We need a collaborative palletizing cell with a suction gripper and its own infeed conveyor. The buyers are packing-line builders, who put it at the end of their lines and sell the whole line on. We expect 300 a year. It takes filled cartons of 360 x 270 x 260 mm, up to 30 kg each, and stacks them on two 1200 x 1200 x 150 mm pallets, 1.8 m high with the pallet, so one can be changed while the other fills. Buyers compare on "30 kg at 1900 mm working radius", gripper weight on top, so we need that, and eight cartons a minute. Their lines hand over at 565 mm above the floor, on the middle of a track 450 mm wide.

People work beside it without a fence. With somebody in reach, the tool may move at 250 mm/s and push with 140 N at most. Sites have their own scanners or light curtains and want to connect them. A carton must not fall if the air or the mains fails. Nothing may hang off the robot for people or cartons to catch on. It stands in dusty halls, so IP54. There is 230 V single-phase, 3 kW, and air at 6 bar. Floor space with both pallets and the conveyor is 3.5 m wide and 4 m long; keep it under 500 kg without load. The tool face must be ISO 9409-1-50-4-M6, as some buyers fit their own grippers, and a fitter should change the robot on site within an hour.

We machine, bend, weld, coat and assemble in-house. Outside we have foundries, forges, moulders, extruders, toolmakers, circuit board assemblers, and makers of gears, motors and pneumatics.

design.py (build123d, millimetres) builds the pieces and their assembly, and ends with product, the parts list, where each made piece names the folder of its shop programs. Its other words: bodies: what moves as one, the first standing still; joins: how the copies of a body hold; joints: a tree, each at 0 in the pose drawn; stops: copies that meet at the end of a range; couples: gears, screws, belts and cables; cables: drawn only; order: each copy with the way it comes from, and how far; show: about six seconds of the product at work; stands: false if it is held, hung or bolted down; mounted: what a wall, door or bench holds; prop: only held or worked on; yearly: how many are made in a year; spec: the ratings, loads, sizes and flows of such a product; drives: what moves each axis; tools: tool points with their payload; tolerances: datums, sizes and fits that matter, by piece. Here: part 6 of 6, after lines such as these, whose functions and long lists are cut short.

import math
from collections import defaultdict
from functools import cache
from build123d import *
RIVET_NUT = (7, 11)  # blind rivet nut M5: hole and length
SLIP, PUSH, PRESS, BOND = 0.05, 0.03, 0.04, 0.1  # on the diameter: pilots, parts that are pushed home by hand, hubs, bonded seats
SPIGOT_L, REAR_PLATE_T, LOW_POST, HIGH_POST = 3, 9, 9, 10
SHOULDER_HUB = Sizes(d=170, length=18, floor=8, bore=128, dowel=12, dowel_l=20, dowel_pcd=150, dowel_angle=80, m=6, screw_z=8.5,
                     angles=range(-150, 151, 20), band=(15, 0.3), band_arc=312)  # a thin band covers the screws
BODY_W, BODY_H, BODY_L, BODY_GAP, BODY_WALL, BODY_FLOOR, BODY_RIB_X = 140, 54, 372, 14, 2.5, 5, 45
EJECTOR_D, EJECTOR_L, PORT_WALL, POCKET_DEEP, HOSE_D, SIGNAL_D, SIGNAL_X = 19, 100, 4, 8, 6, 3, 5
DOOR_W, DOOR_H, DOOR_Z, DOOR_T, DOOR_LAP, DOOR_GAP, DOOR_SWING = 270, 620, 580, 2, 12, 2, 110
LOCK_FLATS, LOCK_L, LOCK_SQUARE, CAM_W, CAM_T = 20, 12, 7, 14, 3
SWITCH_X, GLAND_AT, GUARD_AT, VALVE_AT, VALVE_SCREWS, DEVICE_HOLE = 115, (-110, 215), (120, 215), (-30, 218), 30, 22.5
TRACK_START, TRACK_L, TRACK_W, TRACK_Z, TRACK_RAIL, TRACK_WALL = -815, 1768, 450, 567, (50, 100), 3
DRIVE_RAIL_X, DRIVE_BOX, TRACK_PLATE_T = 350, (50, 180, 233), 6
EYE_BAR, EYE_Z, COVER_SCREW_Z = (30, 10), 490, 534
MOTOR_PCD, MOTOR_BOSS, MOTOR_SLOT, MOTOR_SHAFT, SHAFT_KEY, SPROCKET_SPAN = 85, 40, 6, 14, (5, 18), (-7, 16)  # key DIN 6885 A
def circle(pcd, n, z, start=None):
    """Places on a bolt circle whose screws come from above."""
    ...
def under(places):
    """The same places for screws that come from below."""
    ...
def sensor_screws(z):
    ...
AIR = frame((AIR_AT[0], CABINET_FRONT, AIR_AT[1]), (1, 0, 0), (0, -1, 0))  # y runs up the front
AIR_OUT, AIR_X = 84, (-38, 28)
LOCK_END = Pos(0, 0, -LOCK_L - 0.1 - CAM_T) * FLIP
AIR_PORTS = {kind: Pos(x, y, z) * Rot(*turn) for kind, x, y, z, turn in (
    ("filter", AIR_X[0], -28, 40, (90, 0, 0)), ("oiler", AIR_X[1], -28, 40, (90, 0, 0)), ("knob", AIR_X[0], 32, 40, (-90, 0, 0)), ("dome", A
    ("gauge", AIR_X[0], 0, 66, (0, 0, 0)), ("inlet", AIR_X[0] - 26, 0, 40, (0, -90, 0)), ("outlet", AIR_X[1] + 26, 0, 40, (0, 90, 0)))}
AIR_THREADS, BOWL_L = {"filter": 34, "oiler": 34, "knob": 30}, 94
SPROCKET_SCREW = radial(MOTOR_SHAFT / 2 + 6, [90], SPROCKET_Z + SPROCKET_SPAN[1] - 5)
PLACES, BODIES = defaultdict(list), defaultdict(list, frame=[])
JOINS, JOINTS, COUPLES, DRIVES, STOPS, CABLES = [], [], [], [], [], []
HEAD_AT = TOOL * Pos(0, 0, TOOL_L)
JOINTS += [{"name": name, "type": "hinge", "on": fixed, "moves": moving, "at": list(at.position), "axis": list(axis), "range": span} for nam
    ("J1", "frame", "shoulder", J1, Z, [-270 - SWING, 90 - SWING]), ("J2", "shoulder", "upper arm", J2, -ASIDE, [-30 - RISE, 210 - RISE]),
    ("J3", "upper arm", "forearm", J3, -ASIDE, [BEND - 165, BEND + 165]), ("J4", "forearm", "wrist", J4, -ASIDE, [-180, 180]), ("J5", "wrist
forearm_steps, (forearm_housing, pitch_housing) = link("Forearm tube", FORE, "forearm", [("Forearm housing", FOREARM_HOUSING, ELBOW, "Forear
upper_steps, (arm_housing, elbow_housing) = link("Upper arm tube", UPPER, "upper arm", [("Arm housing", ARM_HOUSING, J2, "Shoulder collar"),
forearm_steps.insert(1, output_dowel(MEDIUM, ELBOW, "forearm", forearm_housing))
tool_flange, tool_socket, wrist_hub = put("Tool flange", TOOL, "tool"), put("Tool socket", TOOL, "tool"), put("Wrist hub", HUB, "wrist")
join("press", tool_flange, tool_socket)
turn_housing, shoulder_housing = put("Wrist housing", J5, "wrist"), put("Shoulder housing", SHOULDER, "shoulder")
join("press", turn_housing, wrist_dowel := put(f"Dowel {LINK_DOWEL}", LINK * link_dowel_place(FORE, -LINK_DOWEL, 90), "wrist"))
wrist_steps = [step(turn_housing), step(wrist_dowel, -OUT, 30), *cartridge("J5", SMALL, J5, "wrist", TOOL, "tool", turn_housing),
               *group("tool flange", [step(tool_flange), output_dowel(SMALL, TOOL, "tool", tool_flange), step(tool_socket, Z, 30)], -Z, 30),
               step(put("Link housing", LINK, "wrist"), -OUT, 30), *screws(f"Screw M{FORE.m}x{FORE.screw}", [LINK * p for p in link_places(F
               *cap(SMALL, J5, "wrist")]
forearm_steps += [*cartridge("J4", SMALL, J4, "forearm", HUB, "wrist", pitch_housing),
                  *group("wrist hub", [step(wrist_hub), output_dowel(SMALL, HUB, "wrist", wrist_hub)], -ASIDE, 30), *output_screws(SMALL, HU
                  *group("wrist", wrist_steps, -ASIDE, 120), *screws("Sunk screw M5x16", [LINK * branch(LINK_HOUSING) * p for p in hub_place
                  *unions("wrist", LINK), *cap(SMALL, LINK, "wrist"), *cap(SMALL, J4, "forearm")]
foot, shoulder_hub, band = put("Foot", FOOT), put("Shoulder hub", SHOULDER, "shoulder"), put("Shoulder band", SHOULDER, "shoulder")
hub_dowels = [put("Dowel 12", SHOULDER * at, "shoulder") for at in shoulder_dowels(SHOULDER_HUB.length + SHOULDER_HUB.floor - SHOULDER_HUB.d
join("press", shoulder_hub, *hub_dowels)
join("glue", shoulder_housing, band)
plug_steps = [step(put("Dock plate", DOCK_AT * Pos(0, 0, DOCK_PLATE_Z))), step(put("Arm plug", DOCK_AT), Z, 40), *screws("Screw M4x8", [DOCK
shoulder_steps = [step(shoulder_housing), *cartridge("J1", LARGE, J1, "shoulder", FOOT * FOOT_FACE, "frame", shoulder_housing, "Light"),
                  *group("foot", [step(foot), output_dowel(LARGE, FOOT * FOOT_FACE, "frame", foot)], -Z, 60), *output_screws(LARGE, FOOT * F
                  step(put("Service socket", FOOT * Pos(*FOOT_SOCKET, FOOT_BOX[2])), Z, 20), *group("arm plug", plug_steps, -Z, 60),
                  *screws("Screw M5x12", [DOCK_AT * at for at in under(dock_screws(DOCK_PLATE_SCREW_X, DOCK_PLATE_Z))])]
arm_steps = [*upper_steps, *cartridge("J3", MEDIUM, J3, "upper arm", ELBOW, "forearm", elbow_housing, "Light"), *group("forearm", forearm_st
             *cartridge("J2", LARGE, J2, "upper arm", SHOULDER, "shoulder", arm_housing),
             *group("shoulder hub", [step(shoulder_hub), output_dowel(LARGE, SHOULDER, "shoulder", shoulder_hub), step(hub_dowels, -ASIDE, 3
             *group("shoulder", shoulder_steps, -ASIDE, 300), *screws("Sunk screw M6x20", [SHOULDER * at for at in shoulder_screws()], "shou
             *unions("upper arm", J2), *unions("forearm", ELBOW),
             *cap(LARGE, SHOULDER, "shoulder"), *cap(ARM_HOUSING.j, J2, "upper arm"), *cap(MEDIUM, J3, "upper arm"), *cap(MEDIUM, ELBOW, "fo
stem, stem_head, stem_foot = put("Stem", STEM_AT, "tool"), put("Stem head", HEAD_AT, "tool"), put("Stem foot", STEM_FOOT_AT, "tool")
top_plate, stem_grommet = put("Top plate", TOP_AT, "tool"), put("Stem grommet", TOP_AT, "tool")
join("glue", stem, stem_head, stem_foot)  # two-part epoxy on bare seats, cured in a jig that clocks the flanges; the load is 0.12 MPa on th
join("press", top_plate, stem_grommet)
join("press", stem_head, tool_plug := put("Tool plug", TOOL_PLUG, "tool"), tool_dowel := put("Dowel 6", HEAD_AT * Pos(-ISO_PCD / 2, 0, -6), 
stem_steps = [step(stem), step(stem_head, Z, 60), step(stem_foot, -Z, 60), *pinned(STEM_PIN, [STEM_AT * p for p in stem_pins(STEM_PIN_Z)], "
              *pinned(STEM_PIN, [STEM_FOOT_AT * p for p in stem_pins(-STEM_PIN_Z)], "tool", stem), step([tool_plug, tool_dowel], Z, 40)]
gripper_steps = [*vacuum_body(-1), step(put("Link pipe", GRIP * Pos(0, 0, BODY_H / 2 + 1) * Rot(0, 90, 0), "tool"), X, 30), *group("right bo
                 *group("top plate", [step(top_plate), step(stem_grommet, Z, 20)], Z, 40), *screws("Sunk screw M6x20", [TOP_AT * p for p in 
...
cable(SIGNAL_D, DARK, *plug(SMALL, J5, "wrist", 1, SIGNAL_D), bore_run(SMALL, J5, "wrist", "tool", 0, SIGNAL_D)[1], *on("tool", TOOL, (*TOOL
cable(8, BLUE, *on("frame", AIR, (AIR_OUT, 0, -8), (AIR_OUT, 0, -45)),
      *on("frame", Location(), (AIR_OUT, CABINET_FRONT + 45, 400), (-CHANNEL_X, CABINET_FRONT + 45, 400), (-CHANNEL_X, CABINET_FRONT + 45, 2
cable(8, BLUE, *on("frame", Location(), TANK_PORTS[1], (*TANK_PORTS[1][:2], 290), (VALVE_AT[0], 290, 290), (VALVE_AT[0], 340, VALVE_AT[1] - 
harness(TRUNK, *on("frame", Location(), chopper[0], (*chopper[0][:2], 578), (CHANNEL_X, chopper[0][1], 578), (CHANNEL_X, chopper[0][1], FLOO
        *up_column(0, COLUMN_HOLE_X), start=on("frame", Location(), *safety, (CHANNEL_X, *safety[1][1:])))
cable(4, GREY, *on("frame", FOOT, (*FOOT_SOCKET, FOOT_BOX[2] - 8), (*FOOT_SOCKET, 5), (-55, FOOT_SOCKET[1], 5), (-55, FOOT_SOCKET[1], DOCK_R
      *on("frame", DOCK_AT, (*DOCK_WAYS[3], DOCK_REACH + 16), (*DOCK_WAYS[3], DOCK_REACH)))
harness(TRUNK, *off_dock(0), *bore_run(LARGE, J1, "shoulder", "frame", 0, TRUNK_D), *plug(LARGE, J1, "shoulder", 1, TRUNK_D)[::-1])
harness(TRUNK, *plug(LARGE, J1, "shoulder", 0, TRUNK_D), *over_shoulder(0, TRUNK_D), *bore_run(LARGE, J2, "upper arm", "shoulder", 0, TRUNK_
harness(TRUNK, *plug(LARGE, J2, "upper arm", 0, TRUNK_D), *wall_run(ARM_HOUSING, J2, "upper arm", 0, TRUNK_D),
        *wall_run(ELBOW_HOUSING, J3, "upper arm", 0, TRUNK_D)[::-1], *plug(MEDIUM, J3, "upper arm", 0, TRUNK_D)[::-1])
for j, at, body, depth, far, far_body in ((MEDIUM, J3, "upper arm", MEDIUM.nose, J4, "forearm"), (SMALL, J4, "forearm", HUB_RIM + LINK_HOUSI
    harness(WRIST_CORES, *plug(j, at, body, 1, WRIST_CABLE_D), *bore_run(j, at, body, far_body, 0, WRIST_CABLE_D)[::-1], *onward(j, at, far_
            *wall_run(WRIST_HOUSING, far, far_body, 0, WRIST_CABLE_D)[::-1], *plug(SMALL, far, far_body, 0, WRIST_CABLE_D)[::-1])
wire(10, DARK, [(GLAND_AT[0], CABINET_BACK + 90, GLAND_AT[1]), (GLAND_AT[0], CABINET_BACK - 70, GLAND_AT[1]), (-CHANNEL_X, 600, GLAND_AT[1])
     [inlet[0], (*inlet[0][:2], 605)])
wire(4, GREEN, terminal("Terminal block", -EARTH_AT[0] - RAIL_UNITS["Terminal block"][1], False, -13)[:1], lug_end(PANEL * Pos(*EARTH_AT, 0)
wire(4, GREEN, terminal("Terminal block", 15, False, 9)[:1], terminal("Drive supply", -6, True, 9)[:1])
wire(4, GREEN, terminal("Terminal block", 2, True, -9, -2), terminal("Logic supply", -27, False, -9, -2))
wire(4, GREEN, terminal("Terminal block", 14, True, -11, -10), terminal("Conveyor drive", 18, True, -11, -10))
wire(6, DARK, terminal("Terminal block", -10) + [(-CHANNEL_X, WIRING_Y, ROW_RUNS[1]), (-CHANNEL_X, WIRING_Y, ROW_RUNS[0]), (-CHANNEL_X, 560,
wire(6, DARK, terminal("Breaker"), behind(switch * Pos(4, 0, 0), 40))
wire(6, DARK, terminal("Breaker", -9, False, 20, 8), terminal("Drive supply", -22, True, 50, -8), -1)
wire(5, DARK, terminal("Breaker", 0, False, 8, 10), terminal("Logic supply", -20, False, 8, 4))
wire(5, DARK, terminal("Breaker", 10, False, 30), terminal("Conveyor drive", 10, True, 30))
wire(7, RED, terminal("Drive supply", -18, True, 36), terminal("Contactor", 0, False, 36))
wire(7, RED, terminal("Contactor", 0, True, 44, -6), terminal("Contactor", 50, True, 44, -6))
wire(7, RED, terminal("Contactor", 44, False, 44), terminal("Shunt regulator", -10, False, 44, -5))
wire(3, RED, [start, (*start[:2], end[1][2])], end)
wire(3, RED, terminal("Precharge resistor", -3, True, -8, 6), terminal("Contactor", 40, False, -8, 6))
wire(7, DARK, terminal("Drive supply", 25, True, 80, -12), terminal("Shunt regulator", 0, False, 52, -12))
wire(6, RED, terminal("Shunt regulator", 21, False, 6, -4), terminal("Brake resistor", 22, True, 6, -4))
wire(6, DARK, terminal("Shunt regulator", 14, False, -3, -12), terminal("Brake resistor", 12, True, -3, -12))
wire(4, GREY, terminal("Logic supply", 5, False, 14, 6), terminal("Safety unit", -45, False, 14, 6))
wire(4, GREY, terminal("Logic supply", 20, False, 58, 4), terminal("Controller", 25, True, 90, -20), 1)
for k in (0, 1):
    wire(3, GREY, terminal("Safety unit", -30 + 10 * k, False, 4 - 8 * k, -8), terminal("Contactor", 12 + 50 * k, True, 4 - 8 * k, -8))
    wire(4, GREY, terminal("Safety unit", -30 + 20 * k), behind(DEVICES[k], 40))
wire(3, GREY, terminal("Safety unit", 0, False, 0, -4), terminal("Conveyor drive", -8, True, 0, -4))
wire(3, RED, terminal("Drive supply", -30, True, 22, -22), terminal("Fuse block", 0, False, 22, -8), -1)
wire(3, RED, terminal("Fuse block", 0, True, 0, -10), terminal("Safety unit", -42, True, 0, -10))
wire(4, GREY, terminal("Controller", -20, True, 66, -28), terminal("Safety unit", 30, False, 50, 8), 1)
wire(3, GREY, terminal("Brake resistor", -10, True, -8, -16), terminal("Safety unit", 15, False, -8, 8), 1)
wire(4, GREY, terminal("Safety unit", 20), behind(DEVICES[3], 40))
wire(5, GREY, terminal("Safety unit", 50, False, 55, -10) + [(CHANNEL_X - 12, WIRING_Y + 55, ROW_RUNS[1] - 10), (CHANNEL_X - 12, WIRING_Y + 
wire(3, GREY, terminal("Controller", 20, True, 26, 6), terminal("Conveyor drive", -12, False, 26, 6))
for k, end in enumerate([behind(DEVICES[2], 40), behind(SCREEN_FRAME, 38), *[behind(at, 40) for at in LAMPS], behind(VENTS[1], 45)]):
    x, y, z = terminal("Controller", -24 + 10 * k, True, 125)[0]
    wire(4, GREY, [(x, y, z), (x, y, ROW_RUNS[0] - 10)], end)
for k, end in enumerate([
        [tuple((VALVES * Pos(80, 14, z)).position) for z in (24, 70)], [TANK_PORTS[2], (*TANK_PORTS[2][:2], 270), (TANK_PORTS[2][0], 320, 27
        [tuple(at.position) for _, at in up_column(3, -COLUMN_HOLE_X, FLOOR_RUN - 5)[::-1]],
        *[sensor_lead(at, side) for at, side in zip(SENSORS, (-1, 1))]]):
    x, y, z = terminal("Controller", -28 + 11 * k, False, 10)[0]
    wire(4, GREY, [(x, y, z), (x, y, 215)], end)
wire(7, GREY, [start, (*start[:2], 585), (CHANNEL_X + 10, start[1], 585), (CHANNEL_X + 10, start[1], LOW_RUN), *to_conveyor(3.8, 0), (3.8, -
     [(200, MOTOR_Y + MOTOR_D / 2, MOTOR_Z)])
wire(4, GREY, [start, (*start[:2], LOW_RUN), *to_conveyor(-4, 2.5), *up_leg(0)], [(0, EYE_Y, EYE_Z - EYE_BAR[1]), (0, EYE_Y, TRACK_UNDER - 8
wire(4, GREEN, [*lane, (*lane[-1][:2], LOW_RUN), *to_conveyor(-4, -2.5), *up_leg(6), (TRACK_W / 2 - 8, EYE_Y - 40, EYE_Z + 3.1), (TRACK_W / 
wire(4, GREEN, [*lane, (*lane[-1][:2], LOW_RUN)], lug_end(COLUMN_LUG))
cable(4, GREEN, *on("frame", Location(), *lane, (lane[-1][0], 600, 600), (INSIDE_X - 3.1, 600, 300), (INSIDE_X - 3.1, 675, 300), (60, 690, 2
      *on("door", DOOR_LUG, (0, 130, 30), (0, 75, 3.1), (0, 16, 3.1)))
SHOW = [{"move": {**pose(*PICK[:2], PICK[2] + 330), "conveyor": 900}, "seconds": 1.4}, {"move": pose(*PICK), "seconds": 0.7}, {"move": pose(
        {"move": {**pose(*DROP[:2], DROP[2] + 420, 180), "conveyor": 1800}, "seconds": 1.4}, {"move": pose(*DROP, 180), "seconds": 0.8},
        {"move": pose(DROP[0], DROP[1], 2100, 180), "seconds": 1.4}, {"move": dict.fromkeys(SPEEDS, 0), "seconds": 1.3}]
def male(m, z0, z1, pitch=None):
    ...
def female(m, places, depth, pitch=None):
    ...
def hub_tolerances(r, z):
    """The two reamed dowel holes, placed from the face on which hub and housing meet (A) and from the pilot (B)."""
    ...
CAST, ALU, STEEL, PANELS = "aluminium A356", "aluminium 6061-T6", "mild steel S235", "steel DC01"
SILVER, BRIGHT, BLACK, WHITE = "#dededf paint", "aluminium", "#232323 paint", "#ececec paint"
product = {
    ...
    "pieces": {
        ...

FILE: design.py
        "Narrow encoder inner ring": {"bought": "ball bearing 6705-2RS, 25 x 32 x 4", "finish": "steel", "grams": 3, "material": "steel"},
        "Narrow read head": {"bought": "read head for the absolute encoder ring 32, 20 bit, SSI, 3.3 V, surface mount", "finish": "black plastic", "grams": 0.3},
        "Narrow heat bridge": {"folder": "narrow_heat_bridge", "material": "aluminium 6063-T6", "finish": BRIGHT},
        "Narrow heat pad": {"bought": "insulating thermal gap pad 11 x 22 x 2.5, 5 W/mK, self-adhesive", "finish": "grey rubber", "grams": 1.8, "material": "silicone"},
        "Narrow bus socket": {"bought": "keyed power and bus connector 2+4, 30 A", "finish": "yellow plastic", "grams": 3},
        "Narrow motor socket": {"bought": "keyed motor connector 3 poles, 30 A", "finish": "yellow plastic", "grams": 2},
        "Set screw": {"bought": "set screw ISO 4026 M3 x 6", "finish": "blackened steel", "grams": 0.25, "material": "steel", "threads": male(3, 0, -6)},
        "Short set screw": {"bought": "set screw ISO 4026 M3 x 4", "finish": "blackened steel", "grams": 0.15, "material": "steel", "threads": male(3, 0, -4)},
        "Brake socket": {"bought": "keyed connector 2 poles, 2 A", "finish": "white plastic", "grams": 1},
        "Low standoff": {"bought": "hexagon standoff M3 x 9, male and female", "finish": "brass", "grams": 2, "material": "brass", "threads": male(3, 0, -6) + female(3, [Pos(0, 0, LOW_POST)], 6)},
        "High standoff": {"bought": "hexagon standoff M3 x 10, male and female", "finish": "brass", "grams": 2, "material": "brass", "threads": male(3, 0, -6) + female(3, [Pos(0, 0, HIGH_POST)], 6)},
        "Service socket": {"bought": "Ethernet panel socket M16 with dust cap", "finish": "black plastic", "grams": 25, "threads": male(16, 0, -8, 2)},
        "Dock plate": {"folder": "dock_plate", "material": STEEL, "finish": "zinc steel"},
        "Arm plug": {"bought": "modular docking connector, plug, 2 x 100 A, 4 x 5 A, Ethernet and two air ways for 6 mm hose", "finish": "grey plastic", "grams": 160},
        "Arm socket": {"bought": "modular docking connector, socket, 2 x 100 A, 4 x 5 A, Ethernet and two air ways for 6 mm hose", "finish": "grey plastic", "grams": 190},
        "Hose union": {"bought": "push-in straight union 6 mm", "finish": "black plastic", "grams": 4},
        "Tool socket": {"bought": "hybrid connector 24, socket, two air ways for 6 mm hose and four contacts 60 V 2 A", "finish": "black plastic", "grams": 12},
        "Tool plug": {"bought": "hybrid connector 25, plug, two air ways for 6 mm hose and four contacts 60 V 2 A", "finish": "black plastic", "grams": 18},
        "Stem head": {"folder": "stem_head", "material": ALU, "finish": BRIGHT},
        "Stem": {"folder": "stem", "material": ALU, "finish": BRIGHT},
        "Stem foot": {"folder": "stem_foot", "material": ALU, "finish": BRIGHT},
        "Top plate": {"folder": "top_plate", "material": ALU, "finish": BRIGHT},
        "Vacuum body": {"folder": "vacuum_body", "material": "aluminium 6063-T6", "finish": BRIGHT},
        "Front end plate": {"folder": "front_end_plate", "material": ALU, "finish": BLACK},
        "Rear end plate": {"folder": "rear_end_plate", "material": ALU, "finish": BLACK},
        "End gasket": {"folder": "end_gasket", "material": "rubber NBR", "finish": "black rubber"},
        "Cup": {"bought": "bellows suction cup 42, nitrile, on nipple M10x1 with self-closing flow valve", "finish": "#1c46c8 rubber", "grams": 22.5, "material": "rubber NBR", "threads": male(10, BODY_FLOOR, 0)},
        "Ejector": {"bought": "three-stage vacuum ejector cartridge with non-return valve, uses 105 L/min at 6 bar, draws 54 L/min at 0.4 bar of vacuum", "finish": "black plastic", "grams": 35, "threads": male(10, 0, 6)},
        "Stem grommet": {"bought": "four-way sealing grommet for a hole of 30, for 2 x 6 and 2 x 3", "finish": "black rubber", "grams": 7, "material": "rubber EPDM"},
        "Link pipe": {"bought": "rubber-coated plug-in pipe for bores of 11, 28 long", "finish": "black rubber", "grams": 3, "material": "rubber NBR"},
        "Port plug": {"bought": "sealing plug M10x1", "finish": "blackened steel", "grams": 3, "material": "steel", "threads": male(10, 0, -6)},
        "Air elbow": {"bought": "push-in swivel bulkhead elbow 6 mm, M10x1", "finish": "nickel", "grams": 14, "material": "brass", "threads": male(10, 0, -9)},
        "Vacuum switch": {"bought": "vacuum switch 48 V with CAN bus, a 24 V sensor input, a 24 V valve output and plugs, M5", "finish": "dark grey plastic", "grams": 16, "threads": male(5, 0, -PORT_WALL)},
        "Grip sensor": {"bought": "miniature laser sensor with background suppression 24 V, range 100, screw M5", "finish": "dark grey plastic", "grams": 9, "threads": male(5, 0, -PORT_WALL)},
        "Release valve": {"bought": "2/2 solenoid valve for vacuum, normally closed, bore 4, 24 V 1.5 W, M10x1", "finish": "dark grey plastic", "grams": 24, "threads": male(10, 0, -PORT_WALL)},
        "Crossbar": {"folder": "crossbar", "material": STEEL, "finish": BLACK},
        "Side beam": {"folder": "side_beam", "material": STEEL, "finish": BLACK},
        "Rib": {"folder": "rib", "material": STEEL, "finish": BLACK},
        "Beam cap": {"folder": "beam_cap", "material": STEEL, "finish": BLACK},
        "Castor pad": {"folder": "castor_pad", "material": STEEL, "finish": BLACK},
        "Pallet stop": {"folder": "pallet_stop", "material": STEEL, "finish": BLACK},
        "Deck": {"folder": "deck", "material": STEEL, "finish": BLACK},
        "Foot plate": {"folder": "foot_plate", "material": STEEL, "finish": WHITE},
        "Sill": {"folder": "sill", "material": STEEL, "finish": BLACK},
        "Column": {"folder": "column", "material": STEEL, "finish": BLACK},
        "Column base": {"folder": "column_base", "material": STEEL, "finish": BLACK},
        "Column head": {"folder": "column_head", "material": STEEL, "finish": BLACK},
        "Column cover": {"folder": "column_cover", "material": PANELS, "finish": BLACK},
        "Cover back": {"folder": "cover_back", "material": PANELS, "finish": BLACK},
        "Cover lid": {"folder": "cover_lid", "material": PANELS, "finish": BLACK},
        "Lid gasket": {"folder": "lid_gasket", "material": "rubber NBR", "finish": "black rubber"},
        "Cover seal": {"folder": "cover_seal", "material": "foam", "finish": "black foam"},
        "Conduit": {"bought": "rigid conduit 25, cut to length", "finish": "black plastic", "grams": 155, "material": "PVC"},
        "Anchor plug": {"bought": "snap-in hole plug 38", "finish": "black plastic", "grams": 5, "material": "PP"},
        "Rivet nut": {"bought": "flush blind rivet nut M5", "finish": "zinc steel", "grams": 1.6, "material": "steel", "threads": female(5, [Location()], RIVET_NUT[1])},
        "Cable clip": {"bought": "self-adhesive cable clip 19 x 19", "finish": "white plastic", "grams": 0.8, "material": "PA6"},
        "Earth stud": {"bought": "self-clinching stud M4 x 8", "finish": "zinc steel", "grams": 0.8, "material": "steel", "threads": male(4, 0, 6)},
        "Earth nut": {"bought": "hexagon nut ISO 4032 M4", "finish": "zinc steel", "grams": 0.8, "material": "steel", "threads": female(4, [Pos(0, 0, 3.2)], 3.2)},
        "Cabinet side": {"folder": "cabinet_side", "material": PANELS, "finish": WHITE},
        "Hatch side": {"folder": "hatch_side", "material": PANELS, "finish": WHITE},
        "Hatch": {"folder": "hatch", "material": PANELS, "finish": WHITE},
        "Hatch gasket": {"folder": "hatch_gasket", "material": "rubber NBR", "finish": "black rubber"},
        "Cabinet top": {"folder": "cabinet_top", "material": PANELS, "finish": WHITE},
        "Cabinet front": {"folder": "cabinet_front", "material": PANELS, "finish": WHITE},
        "Cabinet back": {"folder": "cabinet_back", "material": PANELS, "finish": WHITE},
        "Door": {"folder": "door", "material": PANELS, "finish": WHITE},
        "Mounting plate": {"folder": "mounting_plate", "material": PANELS, "finish": WHITE},
        "Door seal": {"folder": "door_seal", "material": "foam", "finish": "black foam"},
        "Hinge": {"bought": "screw-on cabinet hinge with stop", "finish": "black paint", "grams": 45, "material": "zinc"},
        "Hinge leaf": {"bought": "screw-on cabinet hinge with stop", "finish": "black paint", "grams": 35, "material": "zinc"},
        "Lock": {"bought": "quarter-turn cabinet lock M22", "finish": "chrome", "grams": 30, "material": "zinc", "threads": male(22, DOOR_T, -LOCK_L, 1)},
        "Lock insert": {"bought": "quarter-turn cabinet lock M22", "finish": "chrome", "grams": 11, "material": "zinc", "threads": female(5, [LOCK_END], 12)},
        "Lock cam": {"bought": "cranked cam 38 for a quarter-turn cabinet lock", "finish": "zinc steel", "grams": 14, "material": "steel"},
        "Lock nut": {"bought": "serrated lock nut M22x1", "finish": "zinc steel", "grams": 8, "material": "steel", "threads": female(22, [Pos(0, 0, 4)], 4, 1)},
        "Mounting rail": {"bought": "top-hat rail EN 60715, 35 x 7.5", "finish": "zinc steel", "grams": 85, "material": "steel"},
        "Breaker": {"bought": "circuit breaker 2 poles, 230 V C16 A", "finish": "light grey plastic", "grams": 240},
        "Logic supply": {"bought": "power supply 230 V to 24 V, 240 W", "finish": "grey plastic", "grams": 1000},
        "Fuse block": {"bought": "two fuse terminals 5 x 20, 2 A", "finish": "grey plastic", "grams": 35},
        "Safety unit": {"bought": "safety controller 24 V with motion and force monitor on CAN, 16 safe inputs and outputs, two force-guided contacts 60 V 4 A, PL d", "finish": "yellow plastic", "grams": 520},
        "Terminal block": {"bought": "terminal block L, N and 8 x PE with mains filter, 230 V 20 A", "finish": "grey plastic", "grams": 260},
        "Contactor": {"bought": "DC contactor 60 V 80 A, coil 24 V, mirror contact", "finish": "dark grey plastic", "grams": 620},
        "Shunt regulator": {"bought": "brake chopper 52 V, 80 A", "finish": "dark grey plastic", "grams": 480},
        "Conveyor drive": {"bought": "frequency inverter 230 V 200 W with safe torque off", "finish": "dark grey plastic", "grams": 600},
        "Drive supply": {"bought": "power supply 230 V to 48 V, 2500 W, with adjustable current limit and fan", "finish": "aluminium", "grams": 4000, "material": "aluminium"},
        "Controller": {"bought": "robot controller 24 V 40 W with field bus and Ethernet", "finish": "aluminium", "grams": 1900, "material": "aluminium"},
        "Brake resistor": {"bought": "braking resistor 0.68 ohm 300 W with thermal switch", "finish": "aluminium", "grams": 780, "material": "aluminium"},
        "Precharge resistor": {"bought": "aluminium-housed wirewound resistor 47 ohm 50 W with leads", "finish": "aluminium", "grams": 35, "material": "aluminium"},
        "Clinch nut M3": {"bought": "self-clinching nut M3", "finish": "zinc steel", "grams": 0.6, "material": "steel", "threads": female(3, [Pos(0, 0, 1.4)], 4.4)},
        "Clinch nut M4": {"bought": "self-clinching nut M4", "finish": "zinc steel", "grams": 1, "material": "steel", "threads": female(4, [Pos(0, 0, 1.4)], 4.4)},
        "Toothed washer": {"bought": "toothed lock washer DIN 6797 A 4.3", "finish": "zinc steel", "grams": 0.2, "material": "spring steel"},
        "Earth lug": {"bought": "ring terminal M4 for the earth wire", "finish": "tin", "grams": 2, "material": "copper"},
        "Vent": {"bought": "louvred outlet filter 150, IP54", "finish": "#3c3c3c plastic", "grams": 180},
        "Filter fan": {"bought": "filter fan 150, 24 V 6 W, IP54", "finish": "#3c3c3c plastic", "grams": 520},
        "Touch screen": {"bought": "touch screen 12 inch, 24 V 12 W", "finish": "black plastic", "grams": 1500},
        "Stop button": {"bought": "emergency stop button 22 mm, two NC contacts, 24 V", "finish": "red plastic", "grams": 70, "threads": male(22, 0, -12, 1)},
        "Push button": {"bought": "push button 22 mm, 24 V", "finish": "green plastic", "grams": 35, "threads": male(22, 0, -12, 1)},
        "Release button": {"bought": "hold-to-run push button 22 mm with a guard collar, two contacts, 24 V", "finish": "yellow plastic", "grams": 40, "threads": male(22, 0, -12, 1)},
        "Guard socket": {"bought": "panel socket 22 mm, 12 poles, 24 V, with dust cap", "finish": "black plastic", "grams": 40, "threads": male(22, 0, -12, 1)},
        "Main switch": {"bought": "main switch 22 mm, 2 poles, 230 V 20 A", "finish": "black plastic", "grams": 110, "threads": male(22, 0, -12, 1)},
        "Lamp": {"bought": "dome signal lamp 22 mm, 24 V 1 W", "finish": "black plastic", "grams": 40, "threads": male(22, 0, -12, 1)},
        "Gland": {"bought": "cable gland M22 with strain relief", "finish": "grey plastic", "grams": 15, "threads": male(22, 0, -12, 1)},
        "Lamp dome": {"bought": "dome signal lamp 22 mm, 24 V 1 W", "finish": "light grey plastic", "grams": 15},
        "Panel nut": {"bought": "lock nut M22x1", "finish": "black plastic", "grams": 3, "threads": female(22, [Pos(0, 0, 5)], 5, 1)},
        "Column grommet": {"bought": "membrane grommet 22 for a wall of 5", "finish": "black rubber", "grams": 3, "material": "rubber EPDM"},
        "Sheet grommet": {"bought": "membrane grommet 22 for a wall of 2", "finish": "black rubber", "grams": 3, "material": "rubber EPDM"},
        "Front grommet": {"bought": "blind grommet 22 for a wall of 1.5", "finish": "black rubber", "grams": 3, "material": "rubber EPDM"},
        "Air unit": {"bought": "filter-regulator and lubricator, 10 bar", "finish": "#1c46b4 paint", "grams": 620, "material": "aluminium", "threads": [t for kind, at in AIR_PORTS.items() for t in female(AIR_THREADS.get(kind, 12), [at], 6, 1)]},
        "Air filter": {"bought": "filter bowl, polycarbonate", "finish": "clear", "grams": 45, "threads": male(34, 0, -5, 1) + female(12, [Pos(0, 0, BOWL_L)], 6, 1)},
        "Air oiler": {"bought": "lubricator bowl, polycarbonate", "finish": "clear", "grams": 45, "threads": male(34, 0, -5, 1)},
        "Air knob": {"bought": "regulator bonnet with its knob", "finish": "black plastic", "grams": 40, "threads": male(30, 0, -5, 1)},
        "Air drain": {"bought": "bowl drain cock", "finish": "black plastic", "grams": 8, "threads": male(12, 0, -5, 1)},
        "Air dome": {"bought": "lubricator sight dome", "finish": "black plastic", "grams": 6, "threads": male(12, 0, -5, 1)},
        "Air gauge": {"bought": "pressure gauge 26, 10 bar", "finish": "white plastic", "grams": 20, "threads": male(12, 0, -5, 1)},
        "Air inlet": {"bought": "air coupling plug", "finish": "nickel", "grams": 45, "threads": male(12, 0, -5, 1)},
        "Air outlet": {"bought": "push-in elbow 8 mm, long", "finish": "nickel", "grams": 70, "threads": male(12, 0, -5, 1)},
        "Valve block": {"bought": "two 3/2 solenoid valves, normally open, 24 V 2 W, on a manifold", "finish": "aluminium", "grams": 380, "material": "aluminium", "threads": female(5, under([Pos(0, side * VALVE_SCREWS, 0) for side in (-1, 1)]), 12)},
        "Air receiver": {"bought": "air receiver 18 L, 11 bar, with non-return valve, safety valve and pressure switch 24 V", "finish": "grey paint", "grams": 7600, "material": "steel"},
        "Pallet sensor": {"bought": "photoelectric sensor with background suppression and plug, 24 V, range 100", "finish": "dark grey plastic", "grams": 40, "threads": female(4, sensor_screws(0), 8)},
        "Sensor lid": {"folder": "sensor_lid", "material": STEEL, "finish": BLACK},
        "Beam grommet": {"bought": "membrane grommet 22 for a wall of 3", "finish": "black rubber", "grams": 3, "material": "rubber EPDM"},
        "Leg": {"folder": "leg", "material": STEEL, "finish": WHITE},
        "Leg plate": {"folder": "leg_plate", "material": STEEL, "finish": WHITE},
        "Long brace": {"folder": "long_brace", "material": STEEL, "finish": WHITE},
        "Cross brace": {"folder": "cross_brace", "material": STEEL, "finish": WHITE},
        "Cable duct": {"folder": "cable_duct", "material": STEEL, "finish": WHITE},
        "Idle rail": {"folder": "idle_rail", "material": STEEL, "finish": WHITE},
        "Sensor bar": {"folder": "sensor_bar", "material": STEEL, "finish": WHITE},
        "Drive rail": {"folder": "drive_rail", "material": STEEL, "finish": WHITE},
        "Drive box": {"folder": "drive_box", "material": STEEL, "finish": WHITE},
        "Motor plate": {"folder": "motor_plate", "material": STEEL, "finish": WHITE},
        "Chain cover": {"folder": "chain_cover", "material": STEEL, "finish": WHITE},
        "Rail cap": {"folder": "rail_cap", "material": STEEL, "finish": WHITE},
        "Channel cap": {"folder": "channel_cap", "material": STEEL, "finish": WHITE},
        "Box cap": {"folder": "box_cap", "material": STEEL, "finish": WHITE},
        "End stop": {"folder": "end_stop", "material": STEEL, "finish": WHITE},
        "Guide": {"folder": "guide", "material": STEEL, "finish": "#62bd50 paint"},
        "Levelling foot": {"bought": "levelling foot 90, M16 x 64, with a non-slip sole", "finish": "grey paint", "grams": 520, "material": "steel", "threads": male(16, 100, 36)},
        "Foot sole": {"bought": "levelling foot 90, M16 x 64, with a non-slip sole", "finish": "black rubber", "grams": 30, "material": "rubber NBR"},
        "Foot nut": {"bought": "thin hexagon nut ISO 4035 M16", "finish": "zinc steel", "grams": 19, "material": "steel", "threads": female(16, [Pos(0, 0, 8)], 8)},
        "Roller": {"bought": "conveyor roller 50 x 450 with ball bearings and twin sprocket 06B, 12 teeth", "finish": "#38393b paint", "grams": 1250, "material": "steel"},
        "Roller axle": {"bought": "conveyor roller 50 x 450 with ball bearings and twin sprocket 06B, 12 teeth", "finish": "zinc steel", "grams": 520, "material": "steel", "threads": female(8, [Pos(0, 0, DRIVE_RAIL_X - TRACK_WALL)], 18)},
        "Chain": {"bought": "roller chain 06B, 36 links", "finish": "blackened steel", "grams": 140, "material": "steel"},
        "Motor chain": {"bought": "roller chain 06B, 60 links", "finish": "blackened steel", "grams": 235, "material": "steel"},
        "Gearmotor": {"bought": "in-line geared motor 230 V 200 W, 115 rpm, face flange with 4 x M6 on 85, keyed shaft 14", "finish": BLACK, "grams": 7200, "material": "aluminium", "threads": female(6, circle(MOTOR_PCD, 4, 0), 15)},
        "Motor shaft": {"bought": "in-line geared motor 230 V 200 W, 115 rpm, face flange with 4 x M6 on 85, keyed shaft 14", "finish": "steel", "grams": 150, "material": "steel"},
        "Shaft key": {"bought": "in-line geared motor 230 V 200 W, 115 rpm, face flange with 4 x M6 on 85, keyed shaft 14", "finish": "steel", "grams": 3, "material": "steel"},
        "Motor sprocket": {"bought": "sprocket 06B, 12 teeth, bore 14 with keyway", "finish": "steel", "grams": 95, "material": "steel", "threads": female(5, SPROCKET_SCREW, 6)},
        "Sprocket screw": {"bought": "set screw ISO 4026 M5 x 6", "finish": "blackened steel", "grams": 0.6, "material": "steel", "threads": male(5, 0, -6)},
        "Motor bracket": {"folder": "motor_bracket", "material": STEEL, "finish": BLACK},
        "Bracket foot": {"folder": "bracket_foot", "material": STEEL, "finish": BLACK},
        "Sprocket cover": {"folder": "sprocket_cover", "material": PANELS, "finish": BLACK},
        "Sprocket cap": {"folder": "sprocket_cap", "material": PANELS, "finish": BLACK},
        "Carton sensor": {"bought": "diffuse photoelectric sensor 24 V, range 150, stud M10x1", "finish": "dark grey plastic", "grams": 25, "threads": male(10, 0, -EYE_BAR[1])},
        "Pallet": {"bought": "plastic pallet 1200 x 1200 x 150", "finish": "#1e1e1e plastic", "grams": 22000, "material": "HDPE", "prop": True},
        "Carton": {"bought": "filled carton 360 x 270 x 260", "finish": "#d2a873 paint", "grams": 12000, "material": "card", "prop": True},
        "Screw M6x20": {"bought": "ISO4762 M6x20"},
        "Screw M8x25": {"bought": "ISO4762 M8x25"},
        "Dowel 4": {"bought": "ISO2338 4x8"},
        "Screw M3x10": {"bought": "ISO4762 M3x10"},
        "Screw M3x16": {"bought": "ISO4762 M3x16"},
        "Screw M2.5x25": {"bought": "ISO4762 M2.5x25"},
        "Sunk screw M3x12": {"bought": "ISO10642 M3x12"},
        "Screw M3x12": {"bought": "ISO4762 M3x12"},
        "Screw M6x8": {"bought": "ISO4762 M6x8"},
        "Button screw M4x8": {"bought": "ISO7380 M4x8"},
        "Dowel 3": {"bought": "ISO2338 3x6"},
        "Dowel 8": {"bought": "ISO2338 8x24"},
        "Dowel 12": {"bought": "ISO2338 12x20"},
        "Screw M4x16": {"bought": "ISO4762 M4x16"},
        "Sunk screw M5x16": {"bought": "ISO10642 M5x16"},
        "Dowel 6": {"bought": "ISO2338 6x12"},
        "Sunk screw M5x10": {"bought": "ISO10642 M5x10"},
        "Screw M4x30": {"bought": "ISO4762 M4x30"},
        "Screw M3x25": {"bought": "ISO4762 M3x25"},
        "Screw M5x40": {"bought": "ISO4762 M5x40"},
        "Screw M6x50": {"bought": "ISO4762 M6x50"},
        "Screw M6x12": {"bought": "ISO4762 M6x12"},
        "Button screw M6x20": {"bought": "ISO7380 M6x20"},
        "Sunk screw M4x20": {"bought": "ISO10642 M4x20"},
        "Sunk screw M6x20": {"bought": "ISO10642 M6x20"},
        "Screw M6x25": {"bought": "ISO4762 M6x25"},
        "Screw M4x8": {"bought": "ISO4762 M4x8"},
        "Screw M16x40": {"bought": "ISO4762 M16x40"},
        "Button screw M3x10": {"bought": "ISO7380 M3x10"},
        "Screw M5x12": {"bought": "ISO4762 M5x12"},
        "Screw M4x12": {"bought": "ISO4762 M4x12"},
        "Button screw M6x12": {"bought": "ISO7380 M6x12"},
        "Button screw M5x10": {"bought": "ISO7380 M5x10"},
        "Button screw M8x16": {"bought": "ISO7380 M8x16"},
        "Screw M12x35": {"bought": "ISO4762 M12x35"},
    },

    "bodies": dict(BODIES),
    "joins": JOINS,
    "joints": JOINTS,
    "stops": STOPS,
    "couples": COUPLES,
    "drives": DRIVES,
    "tools": [{"on": "Tool flange-1", "at": list(HEAD_AT.position), "payload_kg": 30}],  # the carton; the gripper belongs to the last link, and its weight comes on top
    "tolerances": {"Shoulder hub": hub_tolerances(SHOULDER_HUB.d / 2 - SLIP, -4), "Shoulder housing": hub_tolerances(SHOULDER_HUB.d / 2, 4)},
    "cables": CABLES,
    "order": ORDER,
    "show": SHOW,
    "stands": False,
    "mounted": [*beams, *(f"Foot sole-{k + 1}" for k in range(4)), *pallets],  # only the beams are anchored, by four M16 that belong to the floor; conveyor and pallets just stand there
    "spec": {"grams": 350000 + 100000, "volts": 230, "watts": 3000, "ip": 54, "mates": [["Tool flange-1", "PCD 50"], ["Foot-1", "PCD 230"]],
             "flows": [{"of": "air", "bar": 6, "in": list((AIR * AIR_PORTS["inlet"] * Pos(0, 0, 22)).position), "out": list((AIR * Pos(AIR_OUT, 0, -4)).position), "bore": 6}]},
}
